# Six-axis stone milling arm

**Who needs it and why**
- Integrators order the arm from our catalogue and build it into cells for stone yards and sculpture workshops.
- It carves statues, columns and basins from blocks too deep for a bridge machine.

**Work**
- Reach from the base axis to the wrist centre: 2,700 mm.
- Payload at the flange: 210 kg, spindle and mounting included, centred up to 200 mm in front.
- Water-cooled spindle: 15 kW, 10,000 rpm, ISO 40 taper, G1/2 stone tools.
- Cutter side force: 1,000 N, also at full reach.
- Carved surfaces within 1 mm.

**Movement**
- Main axes at least 75°/s; wrist axes at least 90°/s.
- Works all the way round its base.
- Wrist tilt, bare arm: at least ±110°.
- Forearm roll and flange turn with the spindle's hoses on: at least ±80°.
- No axis may sink when power fails.

**Size**
- Wrist no wider than 370 mm, to get into undercuts.
- Arm with spindle no heavier than 1,700 kg, for customers' hoists.

**Must fit**
- Stand: eight M24 threads on a 944 mm circle, 19° either side of each diagonal; two 20 mm pins on the same circle.
- Tool flange: ISO 9409-1-125-6-M10.
- Supply: 400 V three-phase, 22 kW; water at 4 bar; air at 6 bar. All connect at the base. Controls stand in a separate cabinet.

**Surroundings**
- Constant water spray and abrasive stone slurry around the tool; wet grit settles everywhere else.

**Volume and making**
- 200 a year.
- We have a heavy machine shop, a paint line and an assembly hall. Regular suppliers cover castings, forgings, fabrications, sheet metal, plastics and rubber, gears, heat treatment, electronics and drives.

# The design

## What the arm has to hold

The worst static case is 210 kg at full reach, centred 430 mm beyond the wrist's tilt axis (230 mm to the flange, plus 200 mm). I number the axes A1 at the base to A6 at the flange. First mass estimates are 276 kg for the link arm, 156 kg for the forearm with its motors, 61 kg for the wrist and 36 kg for the swing housing.

- A1's bearing: about 14 kN m of tilt.
- A2: 210 × 9.81 × 2.78 = 5.7 kN m from the payload, about 11.5 kN m with the links.
- A3: 210 × 9.81 × 1.53 = 3.2 kN m, about 4.4 kN m with the forearm and wrist.
- A5: 210 × 9.81 × 0.43 = 0.89 kN m.

When milling, spindle and bracket take about 90 kg of the payload.

## Decisions

1. **Split the reach 350 + 1,255 + 1,100 mm.** A2 stands 350 mm in front of A1. It stops 5° short of level, where a 1,250 mm link would reach only 2,697 mm; 5 mm more gives 2,701. The link arm runs beside the column, and the forearm returns to the column's middle plane. The payload therefore pulls close to A2's reducer instead of twisting it from the side.

2. **Balance A2 with gas.** A bare A2 would need a drive for 11.5 kN m. The chosen motor gives 32 N m × 255 × 0.85 = 6.9 kN m. A hydraulic cylinder, 80 mm bore and 45 mm rod, pulls on a pin 215 mm behind A2. At an estimated 130 bar its 3,436 mm² ring gives 45 kN; on a 201 mm lever that is 9.0 kN m with the link at its lowest, 5° above level. If the gas cools to about 115 bar, 8 kN m remains. The motor then holds 2.5 to 3.5 kN m there, and about 5 kN m with the link halfway down, where the gas pulls less. Its hardest pose is the link fully back with the forearm stretched out behind: about 9.9 kN m, less 3.0 from the gas, leaves 6.9, which is all the motor gives. That leaves nothing for heavier pieces, and the pieces already add up to about 160 kg, or 12%, more than planned, so the controller keeps the wrist centre within 1,500 mm behind A2. The worst pose is then the link about 19° back with the forearm level behind it: 210 × 9.81 × 1.93 = 4.0 kN m from the payload and about 2.8 from the arm, less 0.6 from the gas, leaves 6.2. If the arm takes its 12% share of the extra mass, its 2.8 becomes 3.1 and the motor holds 6.5. A1 turns round for the rest.

3. **Use one main motor three times.** A1 and A2 have 255:1 cycloidal reducers rated at 7,000 N m; A3 has 250:1 and 4,900 N m. A1's main bearings take 29 kN m against the 14 needed. Each motor has a 60 N m brake, so A2 holds 60 × 255 = 15.3 kN m even with the gas lost.

4. **Keep the wrist motors out of the wrist.** An A5 motor behind its reducer would reach 54 + 80 + 160 = 294 mm to one side. With 153 mm on the other side the wrist would be 447 mm wide. So three motors sit in a row at the forearm's rear, 147 mm apart, and drive three coaxial shafts: a 50 mm tube for A4, a 30 mm tube for A5 and a 17 mm shaft for A6. Belts offset the first two. Mitre gears and spur trains in the fork arms do the rest.

5. **Slow the long shafts first.** At 180°/s and 159:1 the A6 motor runs at 4,770 rpm. The thin shaft would whirl near 2,300 rpm. A 3:1 planetary stage ahead of it brings it to 1,590 rpm without steady bushes. A5 gets the same stage.

   | Axis | Ratio | Rated torque | Speed | Motor speed |
   |---|---|---|---|---|
   | A4 | 220 | 1,400 N m | 100°/s | 3,670 rpm |
   | A5 | 41 × 3 × 2 = 246 | 1,100 N m | 110°/s | 4,510 rpm |
   | A6 | 53 × 3 = 159 | 900 N m | 180°/s | 4,770 rpm |

6. **Take play out at the bevels.** Each bevel pair is lapped together and its cartridges are shimmed. With 0.06 mm backlash in a bevel mesh and 0.10 mm in a spur mesh, the trains ahead of A6's reducer leave 0.6 minutes of arc, or 0.07 mm at a cutter 390 mm below the flange's centre.

7. **Iron near the base, aluminium further out.** Base, column and link arm are ductile iron, because stiffness sets their size. Near its head the link arm is a 292 × 94 mm box with 14 mm walls; as a plain box it sees about 11 MPa with the link upright and the payload straight out. Forearm and wrist body are A356. A3 has only 0.5 kN m in hand, which 46 kg at the wrist would use up; a 12% share of the extra mass already takes about 0.15 of it. The swing housing is iron, as its wall shrinks to 8 mm round the last reducer.

8. **Let A1's stop trail.** A fixed stop can't allow a full turn, since striker and pads take up part of the circle. A striker under the column pushes a loose steel ring, whose finger meets one of two pads on the base. That gives ±185°.

9. **Roll the hoses in the base.** Cables and tubes lie in two conduits that roll inside a guard ring as A1 turns. The motor harness then runs through the hollow link arm. The spindle's 64 mm conduit stays outside, where an integrator can change it. It has 1,235 mm between clamps at the shoulder, 980 mm at the elbow and 1,450 mm at the wrist, where a spring balancer on a boom carries the reserve.

10. **Seal each gear room separately.** A1 and A2 run in oil; A3 to A6 run in grease. The far A5 seal faces the slurry, so it has a dust lip and runs on a hardened stainless cartridge. Most screws around the spindle are stainless. Water cools the spindle and leaves through two nozzles aimed at the cutter.

## Making 200 a year

- **Large hollow bodies:** sand-cast round cores, then milled. Welded boxes would need many curved plates to follow these shapes. The flowing outer walls have 2° draft, and most machined faces carry 4 mm of stock.
- **Cartridges, pins, layshafts and flange:** turned, then drilled or milled.
- **Gears:** 16MnCr5, case-hardened, with ground bores or seats. Spur teeth are hobbed; bevel teeth are milled, which is slow but needs no special gear machine.
- **Wrist covers, motor plate and spindle bracket:** milled from aluminium plate.
- **Guard ring and spindle cap:** spun.
- **Panels, lids, shims and gaskets:** cut by laser.
- **Bought:** motors, reducers, planetary stages, counterbalance, spindle, bearings, seals, belts, pulleys, connectors, clamps and screws.

## Putting it together and keeping it running

1. Fit the stop ring and lower conduit holders to the base.
2. Bolt A1's reducer under the column, lower both, screw them from below and close the two guard halves.
3. Fit A1's motor and the resolver box, then A2's reducer and motor.
4. Hang the link arm, then pin the counterbalance.
5. Fit the forearm with A3's reducer, then A3's motor.
6. Build the wrist on a bench and slide it in with its two inner shafts. Add the A4 tube, belts, motor plate and motors.
7. Fit boom, bracket, spindle and hoses. Fill the gear rooms and set the axes with a two-pin gauge in reamed holes.

Belts are tensioned through plugged holes in the motor plate. Stop pads and buffers are changed after a hit at speed.

## Check against the brief

| Target | Verdict |
|---|---|
| 2,700 mm reach | Met: 350 + 1,255 × cos 5° + 1,101 from elbow to wrist centre gives 2,701 |
| 210 kg, 200 mm out | Not yet shown: in front of the arm A3 is closest with 4.4 of 4.9 kN m, or about 4.55 with the heavier pieces; behind it, at the controller's limit, A2 needs about 6.2 of 6.9 kN m, or 6.5 with them. Both sums must be redone with the pieces' own weights before release, then tested |
| 15 kW spindle, ISO 40, G1/2 | Met: the bought unit gives 15 kW and 10,000 rpm, with an ISO 40 taper and a G1/2 holder |
| 1,000 N at the cutter | Met on torque: A5 needs about 0.9 of 1.1 kN m, A3 4.2 of 4.9, or 4.35 with the heavier pieces |
| 1 mm accuracy | To be tested; only the motors have resolvers, so reducer play and bending go unseen; their sum at full reach under 1,000 N must be worked out first |
| 75 and 90°/s | Met: 85 at the slowest main axis, 100 at the slowest wrist axis |
| All the way round | Met: 370° |
| ±110° tilt, bare | Met: ±125° |
| ±80° with hoses | Met: ±90°, held by the controller |
| No sinking | Met on brake torque: A2 holds 15.3 kN m against about 12, A3 15.0 against 4.6, the wrist axes at least 2.0 against 0.9 |
| 370 mm wrist | Met for the wrist itself: 328 mm over the grease plugs; the spindle's hose loops about 340 mm out to one side and can foul a deep undercut, so the cutter's paths must be checked with the loop included and bring the wrist in with it on the open side; between two walls of stone, the gap must take the loop as well |
| 1,700 kg | Met: the pieces add up to about 1,520 kg; the first arm must be weighed |
| Stand and flange | Met: eight holes for M24 and two for 20 mm pins on 944 mm; six M10 threads on 125 mm |
| 22 kW supply | To be tested: the spindle's 15 kW at the shaft leaves less than 7 kW after its losses, while the axis motors total 27.6 kW, so the controller must limit them; that limit is still to be worked out |
| Water and air | Met at the connections: water at 4 bar and air at 6 bar enter by unions on the base |
| Spray and slurry | To be tested; the motors, spindle and water valve must first be specified with a protection rating, which they lack |
| 200 a year | Processes suit it; capacity to be tested |

Still open: A4 and A6 have no hard stops, so a controller fault could tear the spindle's conduit. They need stops or safety-rated limits.

Weak spots I accept:

- With the spindle on, A5 loses the part of its range that would fold it onto the forearm.
- The front accumulator passes the column with only about 12 mm to spare.
- A few cast edges still need deburring by hand.

design.py (build123d, millimetres) builds the pieces and their assembly, and ends with product, the parts list, where each made piece names the folder of its shop programs. Its other words: bodies: what moves as one, the first standing still; joins: how the copies of a body hold; joints: a tree, each at 0 in the pose drawn; loops: pins that close a linkage; couples: gears, screws, belts and cables; followers: pushed along until they touch; cables: drawn only; order: each copy with the way it comes from, and how far; show: about six seconds of the product at work; stands: false if it is held, hung or bolted down; mounted: what a wall, door or bench holds; pushed: stays until it is moved on; yearly: how many are made in a year; spec: the ratings, loads, sizes and flows of such a product; drives: what moves each axis; tools: tool points with their payload. Part 1 of 5:

FILE: design.py
"""Six-axis stone milling arm: 210 kg payload, 2,700 mm reach, with a 15 kW spindle."""

import math
from bisect import bisect
from dataclasses import dataclass
from functools import cache
from itertools import accumulate
from types import SimpleNamespace as Sizes

from build123d import *


# ---------------------------------------------------------------- machined features

X, Y, Z = Vector(1, 0, 0), Vector(0, 1, 0), Vector(0, 0, 1)
PITCH = {3: 0.5, 4: 0.7, 5: 0.8, 6: 1, 8: 1.25, 10: 1.5, 12: 1.75, 16: 2}  # ISO 261 coarse
CLEAR = {3: 3.4, 4: 4.5, 5: 5.5, 6: 6.6, 8: 9, 10: 11, 12: 13.5, 16: 17.5}  # ISO 273 medium
HEAD = {3: 5.5, 4: 7, 5: 8.5, 6: 10, 8: 13, 10: 16, 12: 18, 16: 24}  # ISO 4762
HEX_KEY = {3: 2.5, 4: 3, 5: 4, 6: 5, 8: 6, 10: 8, 12: 10, 16: 14}
DRILL_POINT = 140
LEAD_IN = 0.8  # chamfer at the mouth of a seat
EDGE_BREAK = 0.3  # on cut edges that a hand meets
SLIP = 0.04  # play of a pilot or a sliding hub, off the shaft
TIGHT = 0.012  # interference of a pressed seat, k5 or M6
STOCK = 4  # on cast faces that are machined
DRAFT = 2
CENTRE_HOLE = 3.5  # depth of the 60 degree cone
CENTRE = ((0, 0),)


def facing(way, x=0, y=0, z=0):
    """The plane through a point that looks along an axis."""
    return Plane((x, y, z), x_dir=Z if abs(way.X) > 0.5 else X, z_dir=way)


def radial(angle, radius, z):
    """The plane that looks outward from the Z axis."""
    way = X.rotate(Axis.Z, angle)
    return Plane(way * radius + Z * z, x_dir=Z, z_dir=way)


def polar(radius, angle):
    return radius * math.cos(math.radians(angle)), radius * math.sin(math.radians(angle))


def circle_of(count, diameter, start=None):
    return [polar(diameter / 2, (180 / count if start is None else start) + k * 360 / count) for k in range(count)]


def grid_of(length, width, x=0, y=0):
    return [(x + i * length / 2, y + j * width / 2) for i, j in ((-1, -1), (1, -1), (1, 1), (-1, 1))]


def turned(outline, plane=Plane.XY):
    """The outline (radius, z) revolved about the plane's normal."""
    with BuildPart() as part:
        with BuildSketch(Plane(plane.origin, x_dir=plane.x_dir, z_dir=-plane.y_dir)):
            Polygon(*outline, align=None)
        revolve(axis=Axis(plane.origin, plane.z_dir))
    return part.part


def boss(plane, d, start, end, draft=0, at=(0, 0)):
    """A round boss on the plane's normal, d across at its start."""
    tip = d / 2 - abs(end - start) * math.tan(math.radians(draft))
    return turned([(0, start), (d / 2, start), (tip, end), (0, end)], Plane(plane.location * Pos(*at)))


def pad(plane, length, width, corner, start, end, draft=0, at=(0, 0)):
    """A block with round corners on the plane's normal."""
    with BuildPart() as part:
        with BuildSketch(plane.offset(start)):
            with Locations(at):
                RectangleRounded(length, width, corner)
        extrude(amount=end - start, taper=draft)
    return part.part


def stepped(start, *steps, edge=0.5):
    """The outline (radius, z) of steps (diameter, end) with both ends chamfered; a bore takes a negative edge."""
    points, z = [], start
    for d, end in steps:
        points += [(d / 2, z), (d / 2, end)]
        z = end
    (first, _), (last, _) = points[0], points[-1]
    return [(first - edge, start), (first, start + abs(edge)), *points[1:-1], (last, z - abs(edge)), (last - edge, z)] if edge else points


def round_piece(outside, inside=None):
    return turned([*outside, *(inside or [(0, outside[0][1]), (0, outside[-1][1])])[::-1]])


@dataclass
class Holes:
    """Holes into a face, which is the plane. kind: drill, ream or tap; sink: a counterbore (diameter, depth); way: drilled on past the thread."""

    plane: Plane
    points: list
    d: float
    depth: float
    kind: str = "drill"
    through: bool = False
    sink: tuple = None
    fine: float = None
    way: float = 0

    @property
    def pitch(self):
        return self.fine or PITCH[self.d]

    @property
    def drill_d(self):
        return round(self.d - (self.pitch if self.kind == "tap" else 0.3 if self.kind == "ream" else 0), 2)

    @property
    def drill_depth(self):
        return self.depth + self.way + (0 if self.through or self.kind == "drill" else 2 * self.pitch if self.kind == "tap" else 1)

    def places(self, lift=0):
        """Where a screw's head bears."""
        return [self.plane.location * Pos(x, y, lift - (self.sink[1] if self.sink else 0)) for x, y in self.points]

    def cutters(self):
        r, core = self.d / 2, self.drill_d / 2
        mouth = [(self.sink[0] / 2, 1), (self.sink[0] / 2, -self.sink[1]), (r, -self.sink[1])] if self.sink else [(r, 1)]
        pilot = [(core, -self.depth), (core, -self.drill_depth)] if self.drill_depth > self.depth else []
        point = 0 if self.through or self.drill_d > 25 else core / math.tan(math.radians(DRILL_POINT / 2))
        tool = turned([(0, 1), *mouth, (r, -self.depth), *pilot, (0, -self.drill_depth - point)])
        return [self.plane.location * Pos(x, y) * tool for x, y in self.points]

    def threads(self):
        ends = lambda x, y, z: list(self.plane.from_local_coords((x, y, z)))
        return [{"male": False, "d": self.d, "pitch": self.pitch, "from": ends(x, y, 0), "to": ends(x, y, -self.depth)} for x, y in self.points]


@dataclass
class Seat:
    """A ring from inner to d, cut from top down to depth under the plane. A fit is a bore (H7) with a lead-in."""

    plane: Plane
    d: float
    depth: float = 0
    inner: float = 0
    top: float = STOCK + 1
    fit: bool = False
    points: list = CENTRE

    def cutters(self):
        r = self.d / 2
        wall = [(r, -LEAD_IN), (r + LEAD_IN, 0), (r + LEAD_IN, 1), (self.inner / 2, 1)] if self.fit else [(r, self.top), (self.inner / 2, self.top)]
        tool = turned([(self.inner / 2, -self.depth), (r, -self.depth), *wall])
        return [self.plane.location * Pos(x, y) * tool for x, y in self.points]


@dataclass
class Flat:
    """A face, pocket or keyway with round corners, cut from top down to depth under the plane."""

    plane: Plane
    length: float
    width: float
    depth: float = 0
    corner: float = 11
    top: float = STOCK + 1

    def cutters(self):
        with BuildPart() as tool:
            with BuildSketch(self.plane.offset(-self.depth)):
                if 2 * self.corner < self.width:
                    RectangleRounded(self.length, self.width, self.corner)
                else:
                    SlotOverall(self.length, self.width)
            extrude(amount=self.depth + self.top)
        return [tool.part]


def machine(features):
    """Cuts the named features from the part that is being built."""
    for feature in features.values():
        add(feature.cutters(), mode=Mode.SUBTRACT)


# ---------------------------------------------------------------- flowing bodies


def section(x, y0, y1, z0, z1, fullness, mid, slope):
    """The outline across X at x, widest at height mid, from where both halves lean in by the draft."""
    y, half, edges = (y0 + y1) / 2, (y1 - y0) / 2, []
    for high in (z1 - mid, z0 - mid):
        lean = min(slope * abs(high), 0.6 * half)
        turns = [k * math.pi / 400 for k in range(401)]
        rise = [abs(math.sin(t)) ** (2 / fullness) if 0 < k < 400 else 0 for k, t in enumerate(turns)]
        fine = [Vector(x, y + (half - lean * r) * math.copysign(abs(math.cos(t)) ** (2 / fullness), math.cos(t)), mid + high * r) for t, r in zip(turns, rise)]
        run = [0, *accumulate((b - a).length for a, b in zip(fine, fine[1:]))]
        spots = [(bisect(run, s := run[-1] * k / 12) - 1, s) for k in range(1, 12)]
        points = [fine[0], *(fine[i] + (fine[i + 1] - fine[i]) * ((s - run[i]) / (run[i + 1] - run[i])) for i, s in spots), fine[-1]]
        ways = [Vector(0, -lean, way * high).normalized() * (run[-1] / 12) for way in (1, -1)]
        edges.append(Edge.make_spline(points, ways, parameters=list(range(13)), scale=False))
    return Wire(edges)


def even(rows, count=16):
    """Rows at even steps, on curves that pass through the given ones and never overshoot them."""
    steps = [b[0] - a[0] for a, b in zip(rows, rows[1:])]
    rates = [[(v - u) / h for u, v in zip(a, b)] for a, b, h in zip(rows, rows[1:], steps)]
    slopes = [rates[0], *([2 * p * q / (p + q) if p * q > 0 else 0 for p, q in zip(a, b)] for a, b in zip(rates, rates[1:])), rates[-1]]
    out = []
    for i in range(count):
        s, k = i * sum(steps) / (count - 1), 0
        while k < len(steps) - 1 and s > steps[k]:
            s, k = s - steps[k], k + 1
        t, h = s / steps[k], steps[k]
        out.append([(1 + 2 * t) * (1 - t) ** 2 * a + t * (1 - t) ** 2 * h * p + t * t * (3 - 2 * t) * b + t * t * (t - 1) * h * q for a, b, p, q in zip(rows[k], rows[k + 1], slopes[k], slopes[k + 1])])
    return out


def flowing(rows, plane, wall=0):
    """A smooth solid along the plane's X through rows (x, y0, y1, z0, z1, fullness, mid); with a wall, the room inside it."""
    rows = [(x, y0 + wall, y1 - wall, z0 + wall, z1 - wall, fullness, mid) for x, y0, y1, z0, z1, fullness, mid in rows]
    return Solid.make_loft([plane * section(*row, math.tan(math.radians(DRAFT))) for row in even(rows)])


# ---------------------------------------------------------------- axes and pose

SHOULDER_OUT, SHOULDER_UP = 350, 750
LINK_LENGTH = 1255
FOREARM_LENGTH, FOREARM_DROP = 1100, 55
HAND_LENGTH = 230
RANGES = {"A1": (-185, 185), "A2": (-140, -5), "A3": (-120, 155), "A4": (-350, 350), "A5": (-125, 125), "A6": (-350, 350)}
RATIOS = {"A1": 255, "A2": 255, "A3": 250, "A4": 220, "A5": 41, "A6": 53}  # of the cycloidal reducers; with the stages ahead of them A5 has 246 and A6 159


def plumb_pose(turn, lean, dip, yaw):
    """The six angles at which the wrist holds the spindle plumb."""
    down, aside = math.radians(dip), math.radians(yaw)
    roll = math.atan2(math.tan(aside), math.sin(down))
    return {"A1": turn, "A2": lean - 90, "A3": 90 + dip - lean, "A4": math.degrees(roll),
            "A5": -math.degrees(math.acos(math.cos(aside) * math.cos(down))), "A6": -math.degrees(math.asin(math.cos(down) * math.sin(roll)))}


BASE_TURN, LINK_LEAN, FOREARM_DIP, FLANGE_YAW = 55, 28, 47, 30
POSE = plumb_pose(-BASE_TURN, LINK_LEAN, FOREARM_DIP, FLANGE_YAW)

ON_BASE = Rot(0, 0, BASE_TURN)
ON_COLUMN = Location()
ON_LINK = Pos(SHOULDER_OUT, 0, SHOULDER_UP) * Rot(0, LINK_LEAN, 0)
ON_FOREARM = ON_LINK * Pos(0, 0, LINK_LENGTH) * Rot(0, FOREARM_DIP - LINK_LEAN, 0)
ON_WRIST = ON_FOREARM * Pos(FOREARM_LENGTH, 0, -FOREARM_DROP) * Rot(POSE["A4"], 0, 0)
ON_SWING = ON_WRIST * Rot(0, POSE["A5"], 0)
ON_FLANGE = ON_SWING * Pos(HAND_LENGTH, 0, 0) * Rot(POSE["A6"], 0, 0)

# ---------------------------------------------------------------- bought drives

# Cycloidal reducers: the carrier's output face is z = 0 and the input looks along +z. Bolts are (count, thread, circle)
MAIN_REDUCER = Sizes(flange_d=450, body_d=376, carrier_d=310, front=10, flange=(25, 55), height=125, input_d=50, case_bolts=(16, 16, 415), output_bolts=(16, 16, 220), grip=None, play=0.1)
ELBOW_REDUCER = Sizes(flange_d=325, body_d=270, carrier_d=230, front=10, flange=(21, 43), height=105, input_d=50, case_bolts=(16, 12, 298), output_bolts=(12, 16, 180), grip=None, play=0.1)
ROLL_REDUCER = Sizes(flange_d=256, body_d=204, carrier_d=176, front=8, flange=(20, 40), height=80, input_d=65, case_bolts=(12, 10, 230), output_bolts=(12, 10, 150), grip=62, play=0.08)
WRIST_REDUCER = Sizes(flange_d=210, body_d=174, carrier_d=140, front=6, flange=(64, 76), height=80, input_d=36, case_bolts=(16, 8, 192), output_bolts=(12, 10, 116), grip=56, play=0.08)
HAND_REDUCER = Sizes(**{**vars(WRIST_REDUCER), "flange": (10, 24)})
# The first stage of A5 and A6, which keeps their long shafts and their gears under 1,600 rpm. Its flange's face is z = 0 and its output looks along +z
PLANETARY = Sizes(ratio=3, pilot=48, flange=(108, 8), body=(84, 30), neck=(60, 49), bolts=(4, 5, 96), sun=(36, -14, 21), output=(30, 21.1))
# Servo motors: the flange's face is z = 0 and the shaft looks along -z. Flanges to IEC 60072, keys (width, proud) to DIN 6885.
MAIN_MOTOR = Sizes(square=192, corner=56, flange=15, pilot=180, bolts=(4, 12, 215), length=200, cap=(140, 250), shaft=(32, 58), key=(10, 3), rotor=(124, 28, 150), plug=28)
WRIST_MOTOR = Sizes(square=126, corner=46, flange=11, pilot=110, bolts=(4, 8, 130), length=130, cap=(100, 160), shaft=(24, 40), key=(8, 3), rotor=(74, 22, 88), plug=24)
PILOT_HEIGHT = 4
PLUG_LENGTH = 56
# Parallel keys by the shaft's diameter: DIN 6885-1 on 17, and the low form of DIN 6885-3 on the tubes' sizes
KEYS = {17: Sizes(width=5, height=5, length=20, depth=3, hub=2.3), 30: Sizes(width=8, height=5, length=20, depth=3.1, hub=2), 50: Sizes(width=14, height=6, length=25, depth=4, hub=2.1)}
# Circlips to DIN 471 by the shaft's diameter
CIRCLIPS = {17: Sizes(thickness=1, groove=16.2, slot=1.1, lug=3.8, back=2.3, hole=1.7), 30: Sizes(thickness=1.5, groove=28.6, slot=1.6, lug=5, back=3.5, hole=2),
            50: Sizes(thickness=2, groove=47, slot=2.15, lug=6.9, back=5.1, hole=2.5), 60: Sizes(thickness=2, groove=57, slot=2.15, lug=7.4, back=5.8, hole=2.5)}
BEARINGS = {"6003": (17, 35, 10), "6010": (50, 80, 16), "6203": (17, 40, 12), "3003": (17, 35, 14), "61812": (60, 78, 10)}
NEEDLE_BEARING = (30, 37, 16)
NEEDLE_SEAT = NEEDLE_BEARING[1] - 0.025  # N6
INPUT_SEAL, ROLL_SEAL, HUB_SEAL, PIVOT_SEAL = (50, 72, 8), (65, 85, 8), (50, 80, 8), (60, 80, 8)  # DIN 3760
BUFFER = Sizes(d=30, height=15, thread=8, stud=10)
STOP_PAD = Sizes(length=48, width=32, height=30, back=6, screws=[(-12, 0), (12, 0)])
STOP_CLEAR = 1.5  # degrees past the range
HOSE_D, CONDUIT_D, SLEEVE_D = 64, 42, 34
CLAMP = Sizes(ring=9, width=34, stand={HOSE_D: 56, CONDUIT_D: 40, SLEEVE_D: 40}, foot=26, thread=10, stud=12)
TAPER_PLUG, ACCESS_PLUG = Sizes(thread=10, pitch=1, length=8, key=5), Sizes(thread=18, pitch=1.5, length=10, key=8)  # DIN 906
# Mastering: each axis has a reamed hole in both its links. A two-pin gauge enters the pair with A2 at -90, A3 at 90 and the others at 0
GAUGE = Sizes(d=6, depth=10)
OIL_PLUG = Sizes(thread=12, pitch=1.5, length=12, collar=17, height=3, key=6)  # DIN 908
GREASE_PLUG = Sizes(thread=8, pitch=1, length=8, collar=12, height=3, key=4)
REDUCER_SEAL = Sizes(cord=3, width=4, depth=2.4)  # O-ring and its step, squeezed 20%
GASKET = Sizes(sheet=1, fitted=0.8)


def bolt_holes(plane, bolts, depth, kind="drill", **more):
    count, thread, circle = bolts
    return Holes(plane, circle_of(count, circle), thread if kind == "tap" else CLEAR[thread], depth, kind, **more)


def case_seat(plane, reducer, face_d, depth):
    """Face, pilot bore and threads for a reducer's case."""
    cored = reducer.body_d - 2 * STOCK - 32
    return {"face": Seat(plane, face_d, inner=cored), "bore": Seat(plane, reducer.body_d, depth, cored, fit=True),
            "threads": bolt_holes(plane, reducer.case_bolts, reducer.case_bolts[1] + 13, "tap")}


def motor_seat(plane, face_d, wall, cored=40):
    """Face, pilot and threads for a main motor."""
    return {"motor face": Seat(plane, face_d, inner=cored), "motor pilot": Seat(plane, MAIN_MOTOR.pilot, PILOT_HEIGHT + 1, cored, fit=True),
            "motor threads": bolt_holes(plane, MAIN_MOTOR.bolts, wall - 7, "tap")}


def gauge_hole(plane):
    return Holes(plane, CENTRE, GAUGE.d, GAUGE.depth, "ream", way=-0.5)


def plug_hole(plane, way=0, points=CENTRE):
    return Holes(plane, points, TAPER_PLUG.thread, TAPER_PLUG.length + 7, "tap", fine=TAPER_PLUG.pitch, way=way)


def stop_lug(axis, level, span, angles, root, tip, inset=0):
    """A cast lug round an axis. At the level it lies between two radii and two angles, its faces set back by the inset; it narrows from its root to its tip."""
    grow = abs(level - root) * math.tan(math.radians(DRAFT))
    (low, high), radii = sorted(angles), (span[0] - grow, span[1] + grow)
    with BuildPart() as lug:
        with BuildSketch(axis.offset(root)):
            Polygon(*(Vector(r, s * (inset - grow)).rotate(Axis.Z, a) for a, s in ((low, 1), (high, -1)) for r in radii[::s]), align=None)
        extrude(amount=tip - root, taper=DRAFT)
    return lug.part


def pad_threads(axis, stop, angle, side, back=0):
    """Threads in a lug's face for a pad whose own face lies at the angle, or so far back from it, and looks to that side."""
    face = Plane((stop.radius, -side * (STOP_PAD.height + back), stop.level), x_dir=X, z_dir=(Y * side).rotate(Axis.X, side * stop.tip_way * DRAFT))
    return Holes(Plane(axis.location * Rot(0, 0, angle) * face.location * Rot(0, 0, stop.turn)), STOP_PAD.screws, 6, 13, "tap")


def named(prefix, features):
    return {f"{prefix} {name}": feature for name, feature in features.items()}


# ---------------------------------------------------------------- base

BASE = Sizes(foot_d=1000, foot=32, parting=6, rim=185, spigot_d=765, spigot_top=208, seat=275, lip=6, deck=30, floor=36, bolt_circle=944)
BASE_SKIN = [(0, BASE.parting), (426, BASE.parting), (430, -STOCK), (499, -STOCK), (BASE.foot_d / 2, BASE.parting), (499, 30), (494, 35), (452, 35), (444, 43), (442, 82),
             (438, 88), (430, 90), (428, 100), (412, BASE.rim + STOCK), (387, BASE.rim + STOCK), (386, BASE.spigot_top), (200, BASE.spigot_top), (180, BASE.seat + BASE.lip + STOCK), (0, BASE.seat + BASE.lip + STOCK)]
CABLE_TROUGH = [(176, 320), (176, 250), (194, 46), (204, BASE.floor), (416, BASE.floor), (425, 46), (424, 72), (411, 92), (398, 160), (366, 180), (366, BASE.spigot_top), (360, 320)]
PEDESTAL_ROOM = [(0, -50), (172, -50), (177, BASE.parting), (158, 231), (148, BASE.seat - BASE.deck - STOCK), (75, BASE.seat - BASE.deck - STOCK), (70, 320), (0, 320)]
BAY = Sizes(rear=505, width=260, wall=18, screws=(220, 90), screw_z=115, notch=(182, 72))
FORK_PAD = Sizes(reach=446, width=180, top=165, holes=(125, 75), z=100, draft=1.2)
FOOT_BOLTS = [polar(BASE.bolt_circle / 2, corner + side) for corner in (45, 135, 225, 315) for side in (-19, 19)]
GUARD = Sizes(d=770, top_d=728, hole_d=684, height=200, lift=1, seam=6, skirt=30, sheet=2, bend=9, screw_z=12, angles=range(30, 360, 60))
HOUSING = Sizes(sheet=4, bottom=50, socket_z=248, height=104, width=276, depth=115, corner=10, wall=11, entry=76)
HOUSING_SCREWS = [(s * (HOUSING.height - HOUSING.wall) / 2, y) for s in (-1, 1) for y in (-131, -44, 44, 131)]
# Heavy-duty connectors; split cable entry frames take the same cut-outs
SIZE_10B, SIZE_24B = Sizes(cutout=(66, 36), flange=(94, 46), holes=(83, 32)), Sizes(cutout=(112, 36), flange=(141, 46), holes=(130, 32))
# Each socket's groups of contacts: place along it, columns, rows, their pitches, and the hole. The spindle's are power, signals and the screened encoder
CONTACTS = {"data": [(0, 5, 2, (8.5, 16), 4)], "motors": [(0, 12, 2, (8.5, 16), 4)], "spindle": [(-15, 1, 3, (0, 9), 5), (0, 2, 6, (5, 4.5), 2), (15, 2, 4, (4, 4), 1.5)]}
SOCKET = Sizes(pitch=101, screw=4, height=26, insert=16)
ENTRY_HEIGHT = 17
UNION = Sizes(thread=16, pitch=1.5, length=20, nut=6, at={"water": (92, 68), "release air": (124, 68), "seal air": (156, 68), "oil": (92, -68)})
# A1 turns more than once round, so its stop trails: the column's striker carries a ring's finger on to one of two pads
A1_STOP = Sizes(radius=211, level=255, turn=90, tip_way=1, lug=(170, 229), lug_arc=52, striker=(244, 272), half_arc=16)
STOP_RING = Sizes(bore=348, play=2.4, d=380, seat=241, thickness=40, finger=(270, 50))
TRAIL = RANGES["A1"][1] + STOP_CLEAR + A1_STOP.half_arc - 180
OUTLET = Sizes(d=20, radius=392, width=40, depth=12, angles=(0, 110, 250))  # from the cable trough through the sole
OIL_DRAIN = Sizes(radius=40, angle=165, z=80, window=50)
# Two conduits roll round the base as A1 turns: the radii of each one's lower holder, its lane and its upper holder
LOOPS = {"robot": (298, 298, 266), "process": (362, 342, 322)}
LOOP = Sizes(low_angle=225, high_angle={"robot": 204, "process": 214}, turn=350)

base_under, base_top = facing(-Z), facing(Z, z=BASE.seat + BASE.lip)
bay_face = facing(-X, x=-BAY.rear, z=BAY.screw_z)
earth_seat = facing(Z, 25 - BAY.rear, BAY.width / 2 - 19, BASE.rim - 4)
BASE_TOOLING = {"drains": Holes(facing(Z, z=BASE.floor), circle_of(8, 640), 7, BASE.floor, through=True)}
BASE_CUTS = {
    "sole": Seat(base_under, BASE.foot_d + 10, inner=840),
    "screw face": Seat(facing(-Z, z=BASE.seat - BASE.deck), 256, inner=184),
    "pedestal face": Seat(base_top, 372, inner=130),
    "carrier pilot": Seat(base_top, MAIN_REDUCER.carrier_d, BASE.lip, 130, fit=True),
    "carrier holes": bolt_holes(facing(Z, z=BASE.seat), MAIN_REDUCER.output_bolts, BASE.deck, through=True),
    "guard seat": Seat(facing(Z, z=BASE.rim), 836, inner=BASE.spigot_d, top=25),
    "stop ring seat": Seat(facing(Z, z=STOP_RING.seat), STOP_RING.d + 8, inner=STOP_RING.bore - STOP_RING.play, top=STOP_RING.thickness + STOCK + 1),
    **{f"outlet groove {a}": Flat(Plane(Rot(0, 0, a) * facing(-Z, OUTLET.radius + 55).location), 160, OUTLET.width, OUTLET.depth) for a in OUTLET.angles},
    "outlets": Holes(base_under.offset(-OUTLET.depth), [polar(OUTLET.radius, -a) for a in OUTLET.angles], OUTLET.d, BASE.floor - OUTLET.depth + 1, through=True),
    "holder threads": Holes(base_under.offset(-BASE.parting), [polar(radii[0], -LOOP.low_angle) for radii in LOOPS.values()], CLAMP.thread, BASE.floor - BASE.parting, "tap", True),
    "washer faces": Seat(facing(Z, z=BASE.foot), 46, points=FOOT_BOLTS, top=8),
    "anchor holes": Holes(base_under, FOOT_BOLTS, 26, BASE.foot + STOCK, through=True),  # for M24
    "pin holes": Holes(base_under, [polar(BASE.bolt_circle / 2, a) for a in (45, 225)], 20, 36, "ream", True),
    "bay face": Flat(bay_face, 220, BAY.width + 30, top=12),
    "earth face": Seat(earth_seat, 28),
    "earth thread": Holes(earth_seat, CENTRE, 6, 14, "tap"),
    "bay threads": Holes(bay_face, grid_of(*BAY.screws[::-1]), 6, 12, "tap"),
    **{f"guard thread {a}": Holes(radial(a, BASE.spigot_d / 2, BASE.rim + GUARD.lift + GUARD.screw_z), CENTRE, 6, 18, "tap", True) for a in GUARD.angles},
    **{f"fork pocket threads {s}": Holes(facing(Y * s, y=s * FORK_PAD.reach, z=FORK_PAD.z), grid_of(*FORK_PAD.holes), 16, 22, "tap") for s in (-1, 1)},
}
BASE_JIG = {"gauge hole": gauge_hole(facing(X, 416.2, 0, 170)), **{f"pad threads {s}": pad_threads(Plane.XY, A1_STOP, 180 + s * TRAIL, -s, STOP_RING.finger[1] / 2) for s in (-1, 1)}}

# ---------------------------------------------------------------- column and counterbalance

MOTOR_WALL = (128, 158)  # behind a main reducer's output face
COLUMN = Sizes(d=736, under=392, top=412, rim=470, rim_wall=22, rim_arc=(-112, 150), pot_d=468, wall=20, cored_hole=60)
BRACING = Sizes(ring=(672, 362), roof=(428, 426))  # diameter and face of the thick ring under the deck, and of the roof over the A1 pot
CHEEK = [(0, 51), (234, 51), (234, 100), (226, 135), (208, 172), (190, 196), (178, 200), (168, 194), (158, MOTOR_WALL[1] + STOCK), (0, MOTOR_WALL[1] + STOCK)]
CHEEK_HOLLOW = [(186, 92), (208, 98), (205, 130), (192, 160), (184, 168), (178, 160), (170, 138), (150, 120)]
BUTTRESS = [(400, 112, 326, 10, 244, 3.2, 130), (460, 112, 376, 50, 236, 3.2, 136), (530, 116, 446, 60, 214, 3.2, 132), (620, 122, 505, 63, 176, 3.2, 118), (730, 140, 545, 64, 140, 3.2, 102)]
CRESCENT = Sizes(y=(136, 172), outline=[(-310, 400), (190, 400), (190, 850), (-60, 560), (-300, 470)])
HORN = Sizes(pivot=(-440, 650), gap=184, ear=34, boss_d=96, edge=9, lashing=[(-430, 478), (-275, 478)],
             outline=[(-250, 393), (-520, 415), (-572, 520), (-528, 728), (-385, 742), (-215, 550), (-70, 486)], tail=(130, 478),
             bridge=[(-250, 396), (-490, 418), (-540, 490), (-522, 500), (-478, 438), (-250, 414)])
CABLE_SLOT = Sizes(x=-294, y=30, length=100, width=84, mouth=72, cover=(136, 156), screws=132, window=(72, 50))
# What runs through A1: diameter, conduit, place in the conduit, place in the grommet
LANES = {"data": (8, "robot", (-13, 0), (26, -8)), "A1": (12, "robot", (-6, 9), (25, 14)), "A2": (12, "robot", (-6, -9), (9, 14)), "arm": (20, "robot", (8, 0), (5, -10)),
         "spindle": (22, "process", (6, 0), (-21, -9)), "water": (10, "process", (-11, 0), (-27, 15)), "release air": (6, "process", (-6, 11), (-15, 16)), "seal air": (6, "process", (-6, -11), (-5, 14))}
BAY_ENTRY = {"spindle": -42, "arm": -17, "A2": 4, "A1": 20, "data": 35, "earth": 48}  # places across the entry frame
EARTH_D = 6
BOX_ENTRY = [(10, -24), (8, -8), (8, 8), (8, 24)]  # diameter and place of each lead into the converter box
BALANCER = Sizes(y=-200, d=172, rear=-165, head=(200, 410, 485), collar=(174, 90), rod_d=45, rod_length=500, bore=80, eye=(76, 54), block=(205, 245), drop=138, flat=76, port=422, gallery=62)
# Two of 0.75 litre, charged to 45 bar with the rod in. The 266 mm stroke sweeps 0.92 litre: 130 bar, 45 kN and 9,000 N m about A2 with the link arm level
ACCUMULATOR = Sizes(d=121, length=160, thread=18, stud=18)
# The trunnion pins' shoulders hold the barrel between the flanges of its bushes, with the play on each side; the rod's eye finds its own place on its pin. Wipers shut all three bushes
PIN = Sizes(d=30, shoulder=38, play=0.25, flange=(62, 6), bolts=(3, 5, 50))
BUSH, BUSH_FLANGE, ROD_BUSH = (PIN.d, 38, 30), (46, 4), (PIN.d, 38, 45)  # ISO 4379
WIPER_WIDTH, WIPER_TIGHT = 4, 0.08
BUSH_FACE = BALANCER.collar[0] / 2 - WIPER_WIDTH
EAR_FACE = HORN.gap / 2 + HORN.ear + 2
BOX = Sizes(x=0, y=250, length=200, width=116, height=56, wall=9, floor=6, corner=8, lid=3, seat=428, screws=(160, 40), lid_screws=(187, 103), entry_z=30)
BOARD = Sizes(length=140, width=80, thickness=1.6, holes=(130, 70), hole=3.2, corner=4, stand=10, plugs=[(-44, y) for y in (-27, -9, 9, 27)])
# A lug on one link carries two pads, which lugs on the other squeeze
A2_STOP = Sizes(radius=256, level=31, turn=90, tip_way=1, angle=125, half_arc=16, lug=(241, 286), post=(230, 271), post_arc=12)
A3_STOP = Sizes(radius=199, level=15, turn=0, tip_way=-1, angle=250, half_arc=16, lug=(175, 224), post=(176, 222), post_arc=16)
COLUMN_CLAMPS, COLUMN_CLAMP_Z = (45, 95, 140), 446

a1_axis = facing(Z, z=BASE.seat)
a2_axis = facing(Y, x=SHOULDER_OUT, z=SHOULDER_UP)
a1_case = facing(-Z, z=BASE.seat + MAIN_REDUCER.flange[1])
a2_case = facing(-Y, SHOULDER_OUT, MAIN_REDUCER.flange[1], SHOULDER_UP)
horn_faces = [facing(Y * s, HORN.pivot[0], BALANCER.y + s * EAR_FACE, HORN.pivot[1]) for s in (-1, 1)]
box_seat = facing(Z, BOX.x, BOX.y, BOX.seat)
slot_seat = facing(Z, CABLE_SLOT.x, CABLE_SLOT.y, COLUMN.top - 2)
deck_holder = facing(Z, 110, -215, COLUMN.top)
COLUMN_CUTS = {
    **named("A1", case_seat(a1_case, MAIN_REDUCER, COLUMN.pot_d + 8, 30)),
    **named("A1", motor_seat(a1_axis.offset(MOTOR_WALL[1]), 262, 30)),
    "A1 motor face": Flat(a1_axis.offset(MOTOR_WALL[1]), MAIN_MOTOR.square + 2, MAIN_MOTOR.square + 2),
    **named("A2", case_seat(a2_case, MAIN_REDUCER, COLUMN.pot_d + 8, 30)),
    **named("A2", motor_seat(a2_axis.offset(MOTOR_WALL[1]), 300, 30)),
    **{f"{name} seal bore": Seat(axis.offset(MOTOR_WALL[1] - PILOT_HEIGHT - 1), INPUT_SEAL[1], INPUT_SEAL[2] + 4, 30, fit=True) for name, axis in (("A1", a1_axis), ("A2", a2_axis))},
    "A1 oil holes": Holes(a1_axis.offset(MOTOR_WALL[1] - STOCK), [(-114, 0), (114, 0)], OIL_PLUG.thread, 27, "tap", True, (20, 3), OIL_PLUG.pitch),
    "A2 oil holes": Holes(a2_axis.offset(MOTOR_WALL[1]), [(0, -130), (0, 130)], OIL_PLUG.thread, 31, "tap", True, fine=OIL_PLUG.pitch),
    **{f"{name} seal step": Seat(face, MAIN_REDUCER.body_d + 2 * REDUCER_SEAL.width, REDUCER_SEAL.depth, MAIN_REDUCER.body_d - 40, 1) for name, face in (("A1", a1_case), ("A2", a2_case))},
    "fettled gate": Flat(Plane((0, 0.5 - COLUMN.d / 2, COLUMN.top), x_dir=Z, z_dir=-Y), 70, 110),
    "holder threads": Holes(facing(-Z, z=BRACING.ring[1]), [polar(radii[2], -LOOP.high_angle[name]) for name, radii in LOOPS.items()], CLAMP.thread, CLAMP.stud + 4, "tap"),
    "deck holder thread": Holes(deck_holder, CENTRE, CLAMP.thread, CLAMP.stud + 4, "tap"),
    "box faces": Seat(box_seat, 34, points=grid_of(*BOX.screws)),
    "box threads": Holes(box_seat, grid_of(*BOX.screws), 6, 13, "tap"),
    "cover face": Flat(slot_seat, CABLE_SLOT.cover[0] + 16, CABLE_SLOT.cover[1] + 8, top=4),
    "cover threads": Holes(slot_seat, [(0, s * CABLE_SLOT.screws / 2) for s in (-1, 1)], 6, 13, "tap"),
    **{f"pin face {k}": Seat(face, HORN.boss_d + 4) for k, face in enumerate(horn_faces)},
    **{f"pin threads {k}": bolt_holes(face, PIN.bolts, 13, "tap") for k, face in enumerate(horn_faces)},
    **{f"pin bore {k}": Seat(face, PIN.shoulder, HORN.ear + 4, fit=True) for k, face in enumerate(horn_faces)},
    "lashing threads": Holes(facing(-Y, y=BALANCER.y - HORN.gap / 2 - HORN.ear), HORN.lashing, 12, 20, "tap"),
    **{f"clamp thread {a}": Holes(radial(a, COLUMN.d / 2 - 0.8, COLUMN_CLAMP_Z), CENTRE, CLAMP.thread, COLUMN.rim_wall + 0.5, "tap", True) for a in COLUMN_CLAMPS},
}
COLUMN_JIG = {"A1 gauge hole": gauge_hole(facing(X, COLUMN.d / 2 + 0.8, 0, COLUMN.under + 10)), "A2 gauge hole": gauge_hole(facing(X, SHOULDER_OUT + CHEEK[1][0], 75, SHOULDER_UP)),
              **{f"pad threads {s}": pad_threads(a2_case, A2_STOP, A2_STOP.angle + s * A2_STOP.half_arc, s) for s in (-1, 1)}}

# ---------------------------------------------------------------- link arm

LINK = Sizes(wall=14, parting=-212, foot_d=440, foot=40, lip=6, head_d=324, head_face=-165, head_out=-266, head_floor=35, recess_d=250,
             lug=(-215, 15), lug_d=104, lug_y=(-268, -132), slot=64)
# z along the link, half width, outer and inner y, fullness
LINK_ROWS = [(-50, 208, -248, -12, 4.5), (60, 208, -252, -14, 4.5), (180, 198, -255, -22, 4.2), (320, 184, -256, -42, 4), (460, 174, -256, -68, 3.8),
             (620, 164, -256, -100, 3.6), (780, 154, -256, -120, 3.6), (930, 147, -257, -130, 3.6), (1070, 146, -260, -166, 3.6), (1240, 154, -262, -176, 3.6)]
SCOOP = [(-LINK.foot - STOCK, 30, -70, 204), (-280, 60, -110, 258)]  # y, centre and radius at the floor and at the mouth
ROD_SLOT = [(-300, -120), (-142, -120), (-170, -20), (-170, 32), (-184, 56), (-215, 80), (-300, 135)]
# A wall from the foot to the outer skin ties both ears of the lug together, and the link's rear wall thickens toward it
LUG_WALL = Sizes(outline=[(-204, -44), (-150, -64), (-130, -44), (-132, 30), (-146, 64), (-164, 96), (-204, 60)], y=(-254, -30),
                 gusset=[(-246, 50), (-160, 50), (-160, 160), (-182, 160)], backing=[(-230, -80), (-156, -80), (-158, 170), (-176, 330), (-230, 330)])
LINK_CLAMPS, LINK_CLAMP_Y = [(0, 190), (10, 1050)], -266
LINK_SPARE_HOLES = [(50, 328), (50, 368)]
A2_POSTS = [(A2_STOP.angle + 90 + end + s * (A2_STOP.half_arc + STOP_CLEAR), s) for end, s in zip(RANGES["A2"], (-1, 1))]
A3_POSTS = [(A3_STOP.angle - 90 + end + s * (A3_STOP.half_arc + STOP_CLEAR), s) for end, s in zip(RANGES["A3"], (-1, 1))]
FOOT_HOLDER, HEAD_HOLDER = (0, 138), (0, -25)  # both lead the harness along the link, which at the head is the middle of A3's swing

foot_lip, head_lip = facing(Y, y=LINK.lip), facing(Y, 0, LINK.head_face + LINK.lip, LINK_LENGTH)
foot_floor, head_floor = facing(-Y, y=-LINK.foot), facing(-Y, 0, LINK.head_face - LINK.head_floor, LINK_LENGTH)
lug_face = facing(-Y, LINK.lug[0], LINK.lug_y[0], LINK.lug[1])
link_side = facing(-Y, y=LINK_CLAMP_Y)
elbow_stop = facing(-Y, 0, LINK.head_face + ELBOW_REDUCER.flange[1], LINK_LENGTH)
LINK_TOOLING = {"foot tooling holes": Holes(facing(Y), [(-150, 130), (-90, 175), (10, 198), (110, 165)], 7, LINK.foot + STOCK + 1, through=True),
                "head tooling holes": Holes(head_lip, circle_of(4, 70), 7, LINK.head_floor + 12, through=True)}
LINK_CUTS = {
    "fettled gate": Flat(Plane((0, LINK.parting, LINK_LENGTH + LINK.head_d / 2 - 1.5), x_dir=Y, z_dir=Z), 100, 80),
    "foot lip": Seat(foot_lip, MAIN_REDUCER.carrier_d + 50, inner=MAIN_REDUCER.carrier_d - 30),
    "foot pilot": Seat(foot_lip, MAIN_REDUCER.carrier_d, LINK.lip, 140, fit=True),
    "foot holes": bolt_holes(foot_lip.offset(-LINK.lip), MAIN_REDUCER.output_bolts, LINK.foot + STOCK, through=True),
    "head lip": Seat(head_lip, ELBOW_REDUCER.carrier_d + 44, inner=ELBOW_REDUCER.carrier_d - 30),
    "head pilot": Seat(head_lip, ELBOW_REDUCER.carrier_d, LINK.lip, 120, fit=True),
    "head holes": bolt_holes(head_lip.offset(-LINK.lip), ELBOW_REDUCER.output_bolts, LINK.head_floor + STOCK, through=True),
    "foot screw faces": Seat(foot_floor, 26, points=circle_of(*MAIN_REDUCER.output_bolts[::2])),
    "head screw face": Seat(head_floor, ELBOW_REDUCER.output_bolts[2] + 34, inner=ELBOW_REDUCER.output_bolts[2] - 34),
    "pin face": Seat(lug_face, 92),
    "pin bore": Holes(lug_face, CENTRE, PIN.d, LINK.lug_y[1] - LINK.lug_y[0] - 10, "ream"),
    "pin threads": bolt_holes(lug_face, PIN.bolts, 13, "tap"),
    "clamp faces": Seat(link_side, 50, points=LINK_CLAMPS),
    "clamp threads": Holes(link_side, LINK_CLAMPS, CLAMP.thread, 28, "tap", True),
    "spare threads": Holes(facing(-Y, y=-256), LINK_SPARE_HOLES, 16, 18, "tap", True),
    "foot holder thread": Holes(facing(Y, FOOT_HOLDER[0], 0, FOOT_HOLDER[1]), CENTRE, CLAMP.thread, LINK.foot + STOCK, "tap", True),
    "head holder face": Seat(head_floor, CLAMP.foot + 6, points=[HEAD_HOLDER]),
    "head holder thread": Holes(head_floor, [HEAD_HOLDER], CLAMP.thread, 22, "tap", True),
}
LINK_JIG = {"A2 gauge hole": gauge_hole(facing(X, LINK.foot_d / 2, -20)), "A3 gauge hole": gauge_hole(facing(Z, 0, -190, LINK_CUTS["fettled gate"].plane.origin.Z)),
            **{f"pad threads {s}": pad_threads(elbow_stop, A3_STOP, A3_STOP.angle + s * A3_STOP.half_arc, s) for s in (-1, 1)}}

# ---------------------------------------------------------------- forearm and wrist drive shafts

FOREARM = Sizes(wall=13, rear=-185, nose=735, boss_d=336, motor_face=90, motor_wall=30, cup_d=286, side=131, bulkhead=(-60, -38), rear_rim=22, nose_rim=66)
# The grease rooms behind the reducers: A3's pot with the y of its floor's two faces, and the depth of A4's
GREASE_ROOM = Sizes(pot_d=304, floor=(-56, -44), seal_boss=(100, -38), nose=52)
# x along the forearm, bottom, top, half width, fullness
FOREARM_ROWS = [(-200, -292, 182, 92, 5), (-100, -280, 182, 108, 4.4), (0, -252, 172, 116, 3.6), (120, -214, 134, 116, 3), (250, -196, 100, 115, 2.6),
                (400, -190, 88, 114, 2.3), (560, -186, 80, 120, 2.1), (750, -185, 75, 130, 2)]
MOTOR_PITCH = 147
MOTOR_PLATE = Sizes(thickness=20, length=468, width=180, corner=56, opening=(414, 120))
PLATE_SCREWS = [(x, s * y) for x, y in ((-220, 30), (-MOTOR_PITCH / 2, 75), (MOTOR_PITCH / 2, 75), (220, 30)) for s in (-1, 1)]
PLATE_DOWELS = [(-110, 75), (130, -75)]
PULLEY = Sizes(teeth=28, pitch=8, belt=20, face=22, flange=(78, 1.5), hubs={30: (40, 14), 50: (58, 20)}, groove=(5.6, 3.6), land=0.69, back=1.55)  # HTD 8M
BELT_X = {"A4": -80, "A5": -118}  # the two pulleys of a belt have their flanges on opposite sides
RETAINER = Sizes(length=110, width=82, corner=12, thickness=3, hole=73, screws=(92, 52))  # over the A4 tube's bearing
BELT_TEETH = 65
# A toothed roller on an eccentric inside each belt, drawn at half throw. Turned back it leaves the belt 1.5 mm slack; turned out it takes up 2.5 mm more, and the belt stays 4.5 from the wall.
# A hollow key turns the eccentric through the motor plate, and a key inside that one locks its screw
ROLLER = Sizes(teeth=22, span=(9, 31), y=19.7, throw=6, hub=(22, 35), height=33, key=14, screw_seat=14)
ROLLER_SCREWS = [(s * MOTOR_PITCH / 2, ROLLER.y) for s in (-1, 1)]
ROLLER_SPACER = BELT_X["A4"] - BELT_X["A5"]
BOOM = Sizes(x=232, z=120, lean=14, length=570, tube=40, wall=3, foot=(110, 90, 8), screws=(84, 64), eye=530)
BOOM_BOSS = Sizes(size=(BOOM.foot[0] + 12, BOOM.foot[1] + 12), corner=18, root=60, draft=4, bevel=1.5)  # the cast bevel that is left round the faced top
JUNCTION = Sizes(x=235, y=122, z=-30, size=(90, 110, 50), screws=(70, 130), plugs=((34, 25), (26, -22)), plug_length=42)
# The core's window under the junction has a machined land, and a sealing cap in its bore shuts the drive room
WINDOW = Sizes(d=80, cap=10, land=108)
FOREARM_CLAMP = Sizes(x=530, radius=143, lean=32)

a3_axis = facing(Y, y=LINK.head_face)
a3_case = facing(-Y, y=LINK.head_face + ELBOW_REDUCER.flange[1])
a3_motor = facing(Y, y=FOREARM.motor_face)
rear_face = facing(-X, FOREARM.rear, 0, -FOREARM_DROP)
nose_face = facing(X, FOREARM.nose, 0, -FOREARM_DROP)
bulkhead = facing(-X, FOREARM.bulkhead[0], 0, -FOREARM_DROP)
boom_pad = facing(Z, BOOM.x, 0, BOOM.z)
clamp_pad = Plane(Pos(FOREARM_CLAMP.x, 0, -FOREARM_DROP) * Rot(FOREARM_CLAMP.lean, 0, 0) * Pos(0, 0, FOREARM_CLAMP.radius))
junction_pad = facing(Y, JUNCTION.x, JUNCTION.y, JUNCTION.z)
harness_pad = facing(Z, 325, 0, 96)
a3_floor, a4_floor = facing(-Y, y=GREASE_ROOM.floor[0]), nose_face.offset(-GREASE_ROOM.nose)
LAYSHAFTS = [(-MOTOR_PITCH, 0), (MOTOR_PITCH, 0)]
JUNCTION_SCREWS = [(0, s * JUNCTION.screws[1] / 2) for s in (-1, 1)]
# The fixture's studs pass through the squared corners of the rear flange, and across the nose, the boom's pad and the bulkhead
REAR_CORNERS = Sizes(half=93, size=(40, 38), inset=6, draft=1.2, heights=(169, -271), studs=[(z, y) for z in (179, -281) for y in (-82, 82)])
CROSS_STUDS = [(-50, -252), (BOOM.x - 20, 108), (BOOM.x + 20, 108), *((FOREARM.nose - 59, s * 119 - FOREARM_DROP) for s in (-1, 1))]
STUD_FLAT = Sizes(d=18, y=54)  # cast into the belly at both ends of the bulkhead's stud hole, square to the drill and the nut
FOREARM_TOOLING = {"lengthwise": Holes(facing(-X, FOREARM.rear - STOCK), REAR_CORNERS.studs, 7, 34, through=True),
                   **{f"crosswise {s}": Holes(facing(Y * s, y=s * 80), [(x, -s * z) for x, z in CROSS_STUDS], 7, 81, through=True) for s in (-1, 1)}}
FOREARM_CUTS = {
    **named("A3", case_seat(a3_case, ELBOW_REDUCER, FOREARM.boss_d + 8, 30)),
    "A3 face": Seat(a3_case, FOREARM.boss_d + 8, inner=240, top=10),
    **named("A3", motor_seat(a3_motor, 262, FOREARM.motor_wall, 70)),
    "A3 seal bore": Seat(a3_floor, INPUT_SEAL[1], INPUT_SEAL[2] + 2, 30, fit=True),
    "A4 seal bore": Seat(a4_floor, ROLL_SEAL[1], ROLL_SEAL[2] + 2, 44, fit=True),
    "junction faces": Seat(junction_pad, 40, points=JUNCTION_SCREWS),
    "window land": Seat(junction_pad, WINDOW.land + 4, inner=WINDOW.d - 20),
    "window bore": Seat(junction_pad, WINDOW.d, WINDOW.cap + 1, WINDOW.d - 40, fit=True),
    "junction threads": Holes(junction_pad, JUNCTION_SCREWS, 6, 14, "tap"),
    **named("A4", case_seat(nose_face, ROLL_REDUCER, 280, GREASE_ROOM.nose - 4)),
    "A4 face": Seat(nose_face, 280, inner=170, top=9),
    "rear face": Flat(rear_face, 510, 210, top=9),
    "plate threads": Holes(rear_face, PLATE_SCREWS, 8, 17, "tap"),
    "plate dowels": Holes(rear_face, PLATE_DOWELS, 8, 12, "ream"),
    "tube bearing face": Flat(bulkhead, RETAINER.length + 4, RETAINER.width + 4),
    "retainer threads": Holes(bulkhead, grid_of(*RETAINER.screws), 5, 12, "tap"),
    "layshaft bearing faces": Seat(bulkhead, 48, points=LAYSHAFTS),
    "tube bearing seat": Seat(bulkhead, BEARINGS["6010"][1] - TIGHT, BEARINGS["6010"][2], 40, fit=True),
    "layshaft bearing seats": Seat(bulkhead, BEARINGS["6003"][1] - TIGHT, BEARINGS["6003"][2], fit=True, points=LAYSHAFTS),
    "roller faces": Seat(bulkhead, 30, points=ROLLER_SCREWS),
    "roller threads": Holes(bulkhead, ROLLER_SCREWS, 8, FOREARM.bulkhead[1] - FOREARM.bulkhead[0], "tap", True),
    "layshaft reliefs": Seat(bulkhead.offset(-BEARINGS["6003"][2]), 30, 3, top=1, points=LAYSHAFTS),
    "boom face": Flat(boom_pad, BOOM.foot[0] + 10, BOOM.foot[1] + 40),
    "boom threads": Holes(boom_pad, grid_of(*BOOM.screws), 8, 19, "tap"),
    "clamp thread": Holes(clamp_pad, CENTRE, CLAMP.thread, CLAMP.stud + 4, "tap"),
}
FOREARM_JIG = {
    "holder thread": Holes(harness_pad, CENTRE, CLAMP.thread, CLAMP.stud + 4, "tap"),
    "drain plug hole": plug_hole(facing(-Z, FOREARM.nose - FOREARM.nose_rim - 7, 0, -185.3), 2),  # at the drive room's lowest corner with the forearm dipped
    "A3 filling plug hole": plug_hole(facing(Z, 0, -68, 170.5), 24), "A3 purging plug hole": plug_hole(facing(-Z, 0, -68, -243), 98),
    **{f"A4 {use} plug hole": plug_hole(facing(Z * s, FOREARM.nose - GREASE_ROOM.nose + 7, 0, s * r - FOREARM_DROP), 24) for use, s, r in (("filling", 1, 131.6), ("purging", -1, 130.2))},
    "A3 gauge hole": gauge_hole(facing(Z, 0, -105, 168.3)), "A4 gauge hole": gauge_hole(facing(Y, FOREARM.nose - 23, 128.2, -FOREARM_DROP)),
}

# ---------------------------------------------------------------- wrist

WRIST = Sizes(neck_d=200, lip=5, cross=-200, rear_r=86, gap=84, floor=102, side=132, rim=17, room=(100, 56), bridge=59, bridge_slope=30, buffer=180)
ARMS = {1: Sizes(tip_r=124, out=16), -1: Sizes(tip_r=90, out=0)}  # the fork's arms by their side along y; the far one holds the A5 reducer and stands further out
WRIST_REAR = FOREARM.nose + ROLL_REDUCER.flange[1] - FOREARM_LENGTH
WRIST_NECK = [(-342, 100, 100, 2), (-290, 99, 101, 2), (-245, 92, 102, 2.4), (-195, 78, 98, 3)]  # x, half height, half width, fullness
COVER = Sizes(height=20, room=13, edge=5, screws=5)
# A backlash is that of one mesh, and each wheel gives half. Behind the reducers the gears leave 0.6 minutes of arc in A6 and 0.3 in A5: 0.07 and 0.04 mm at the cutter
SPUR = Sizes(module=2.5, width=16, hub=8, backlash=0.1)
TEETH = {"spur gear": 32, "large spur gear": 64, "idler gear": 48, "small idler gear": 32}  # under 7 m/s at the pitch line
TRAINS = {1: ("spur gear", "small idler gear", "large spur gear"), -1: ("spur gear", "idler gear", "spur gear")}
IDLER_X = {s: WRIST.cross + SPUR.module * (TEETH[first] + TEETH[idler]) / 2 for s, (first, idler, _) in TRAINS.items()}
# An idler's pin stands on a screwed foot, long across the line of centres. The teeth's 1.9 kN at peak torque take 4 MPa off the 10 that clamp it
IDLER_FOOT = Sizes(d=60, width=26, thickness=10, pilot=(16, 8), screws=44)
# Straight mitre gears with stub teeth. Hub and bore are steps (diameter, end), and places along the axis count from the cone's apex
SMALL_BEVEL = Sizes(module=3, teeth=17, face=10, neck=25, out=ARMS[-1].out, hub=[(34, 44), (22, 46)], bore=[(17, 46)])
# The large gear runs in the input cartridge, and the small one's shaft in two bearings inside its hub, with a spacer between their inner rings
LARGE_BEVEL = Sizes(module=4, teeth=22, face=12, neck=42, out=ARMS[1].out, hub=[(65, 54), (60 + TIGHT, 105), (HUB_SEAL[0], 124)],
                    bore=[(40 - TIGHT, 58), (36, 84), (35 - TIGHT, 94), (30 - TIGHT, 124)])
ADDENDUM, DEDENDUM, PRESSURE_ANGLE, BEVEL_BACKLASH = 0.8, 1.0, 20, 0.06
# Each bevel pair is lapped together on the bench and built into its cartridges, and the shims under their flanges are picked to set the backlash at the tightest tooth
CARTRIDGE = Sizes(start=54, end=116, flange=14, shim=0.5)
SMALL_CARTRIDGE = Sizes(d=60, flange_d=88, bolts=(4, 6, 74), seat=WRIST.floor)
LARGE_CARTRIDGE = Sizes(d=100, flange_d=128, bolts=(4, 6, 114), seat=WRIST.floor + ARMS[1].out)
INPUT_CARTRIDGE = Sizes(**{**vars(LARGE_CARTRIDGE), "seat": 110}, rear_bearing=88, seal=113)
HUB_CLIP = (BEARINGS["61812"][0], INPUT_CARTRIDGE.rear_bearing + BEARINGS["61812"][2])
SHAFT_D, SHOULDER_D, SPACER_BORE, WHEEL_BORE = 17, 22, 17.25, 30
SWING = Sizes(d=164, half=80, carrier=54, lip=4, mouth=174, nose_d=190, room=[(0, -55), (56, -55), (62, -49), (62, 14), (44, 31), (0, 31)])

PIVOT = Sizes(bearing=60, seal=71)  # inner faces, from the middle, of A5's far bearing and of the seal outside it; both run on the cartridge
FLANGE = Sizes(d=160, pilot=(80, 8), bolts=(6, 10, 125), dowel=10, lip=4)  # ISO 9409-1-125-6-M10
A6_OUTPUT = SWING.mouth + HAND_REDUCER.flange[1]
FLANGE_THICKNESS = HAND_LENGTH - A6_OUTPUT
GEAR_END = CARTRIDGE.end + SPUR.hub + SPUR.width
SHAFT_END = GEAR_END + 4
GEAR_KEY_AT = CARTRIDGE.end + 11


def fork_slant(s):
    return math.degrees(math.asin((ARMS[s].tip_r - WRIST.rear_r) / -WRIST.cross))


def cover_inset(s):
    return (WRIST.side + ARMS[s].out) * math.tan(math.radians(1.5))


def cover_screws(s):
    line, tip = (cover_inset(s) + WRIST.rim) / 2, ARMS[s].tip_r
    return [*(polar(tip - line, a) for a in (-90, -54, -18, 18, 54, 90)),
            *((WRIST.cross + x, y) for x, y in (polar(WRIST.rear_r - line, a) for a in (102, 154, 206, 258))),
            *((WRIST.cross * k / 3 + x, y) for k in (1, 2) for edge in (-1, 1) for x, y in [polar(tip + (WRIST.rear_r - tip) * k / 3 - line, edge * (90 + fork_slant(s)))])]


def cartridge_seat(plane, size, depth):
    return {"cartridge bore": Seat(plane, size.d, depth, size.d - 50, fit=True), "cartridge threads": bolt_holes(plane, size.bolts, 13, "tap")}


def fork_side(s, pivot_d):
    """What both arms of the fork have; s is the side, along y."""
    rim, floor = (facing(Y * s, y=s * (y + ARMS[s].out)) for y in (WRIST.side, WRIST.floor))
    idler = Plane(floor.location * Pos(IDLER_X[s], 0))
    return {"cover face": Flat(Plane(rim.location * Pos(WRIST.cross / 2 + 20, 0)), 430, 2 * ARMS[s].tip_r + 8), "cover threads": Holes(rim, cover_screws(s), COVER.screws, 13, "tap"),
            "cross face": Seat(floor, 132, inner=40, points=[(WRIST.cross, 0)]), "pivot face": Seat(floor, pivot_d, inner=max(pivot_d - 80, 40), top=WRIST.side - WRIST.floor + 1),
            "idler face": Flat(idler, IDLER_FOOT.width + 8, IDLER_FOOT.d + 10), "idler pilot": Seat(idler, IDLER_FOOT.pilot[0], IDLER_FOOT.pilot[1] + 1, fit=True),
            "idler threads": Holes(idler, circle_of(2, IDLER_FOOT.screws), 6, 12, "tap")}


wrist_lip = facing(-X, WRIST_REAR - WRIST.lip)
wrist_rear = facing(-X, WRIST_REAR)
input_seat = facing(-X, WRIST.cross - INPUT_CARTRIDGE.seat)
a5_floor = facing(Y, y=LARGE_CARTRIDGE.seat)
buffer_seats = [Plane(Rot(0, s * (RANGES["A5"][1] + STOP_CLEAR), 0) * facing(Z * s, WRIST.buffer, 0, -s * (HAND_REDUCER.flange_d / 2 + BUFFER.height)).location) for s in (-1, 1)]
WRIST_CUTS = {
    **named("left", fork_side(1, WRIST_REDUCER.flange_d + 5)),
    **named("right", fork_side(-1, SMALL_CARTRIDGE.flange_d + 8)),
    **named("A5", cartridge_seat(facing(Y, WRIST.cross, LARGE_CARTRIDGE.seat), LARGE_CARTRIDGE, 66)),
    **named("A6", cartridge_seat(facing(-Y, WRIST.cross, -WRIST.floor), SMALL_CARTRIDGE, 50)),
    **named("pivot", cartridge_seat(facing(-Y, y=-WRIST.floor), SMALL_CARTRIDGE, 20)),
    "reducer bore": Seat(a5_floor, WRIST_REDUCER.body_d, 20, 130, fit=True),
    "reducer threads": bolt_holes(a5_floor, WRIST_REDUCER.case_bolts, WRIST.floor - WRIST.gap, "tap", through=True),
    "rear lip": Seat(wrist_lip, WRIST.neck_d + 12, inner=60, top=9),
    "carrier pilot": Seat(wrist_lip, ROLL_REDUCER.carrier_d, WRIST.lip, 60, fit=True),
    "input recess": Seat(input_seat, INPUT_CARTRIDGE.flange_d + 2, inner=60, top=CARTRIDGE.flange + 2),
    **named("input", cartridge_seat(input_seat, INPUT_CARTRIDGE, 58)),
    "carrier threads": bolt_holes(wrist_rear, ROLL_REDUCER.output_bolts, 21, "tap"),
}
WRIST_JIG = {
    **{f"buffer thread {k}": Holes(seat, CENTRE, BUFFER.thread, BUFFER.stud + 3, "tap") for k, seat in enumerate(buffer_seats)},
    **{f"plug hole {s}": plug_hole(Plane(Pos(WRIST.cross, -36) * Rot(0, 90 - s * (90 - WRIST.bridge_slope), 0) * Pos(0, 0, WRIST.bridge))) for s in (-1, 1)},
    "A4 gauge hole": gauge_hole(facing(Y, WRIST_REAR + 13, 100.8)), "A5 gauge hole": gauge_hole(facing(Z, 0, -(WRIST.gap + WRIST.floor) / 2, ARMS[-1].tip_r - 2.2)),
}

swing_right, swing_mouth = facing(-Y, y=-SWING.half), facing(X, SWING.mouth)
swing_pilot = facing(Y, y=SWING.carrier + SWING.lip)
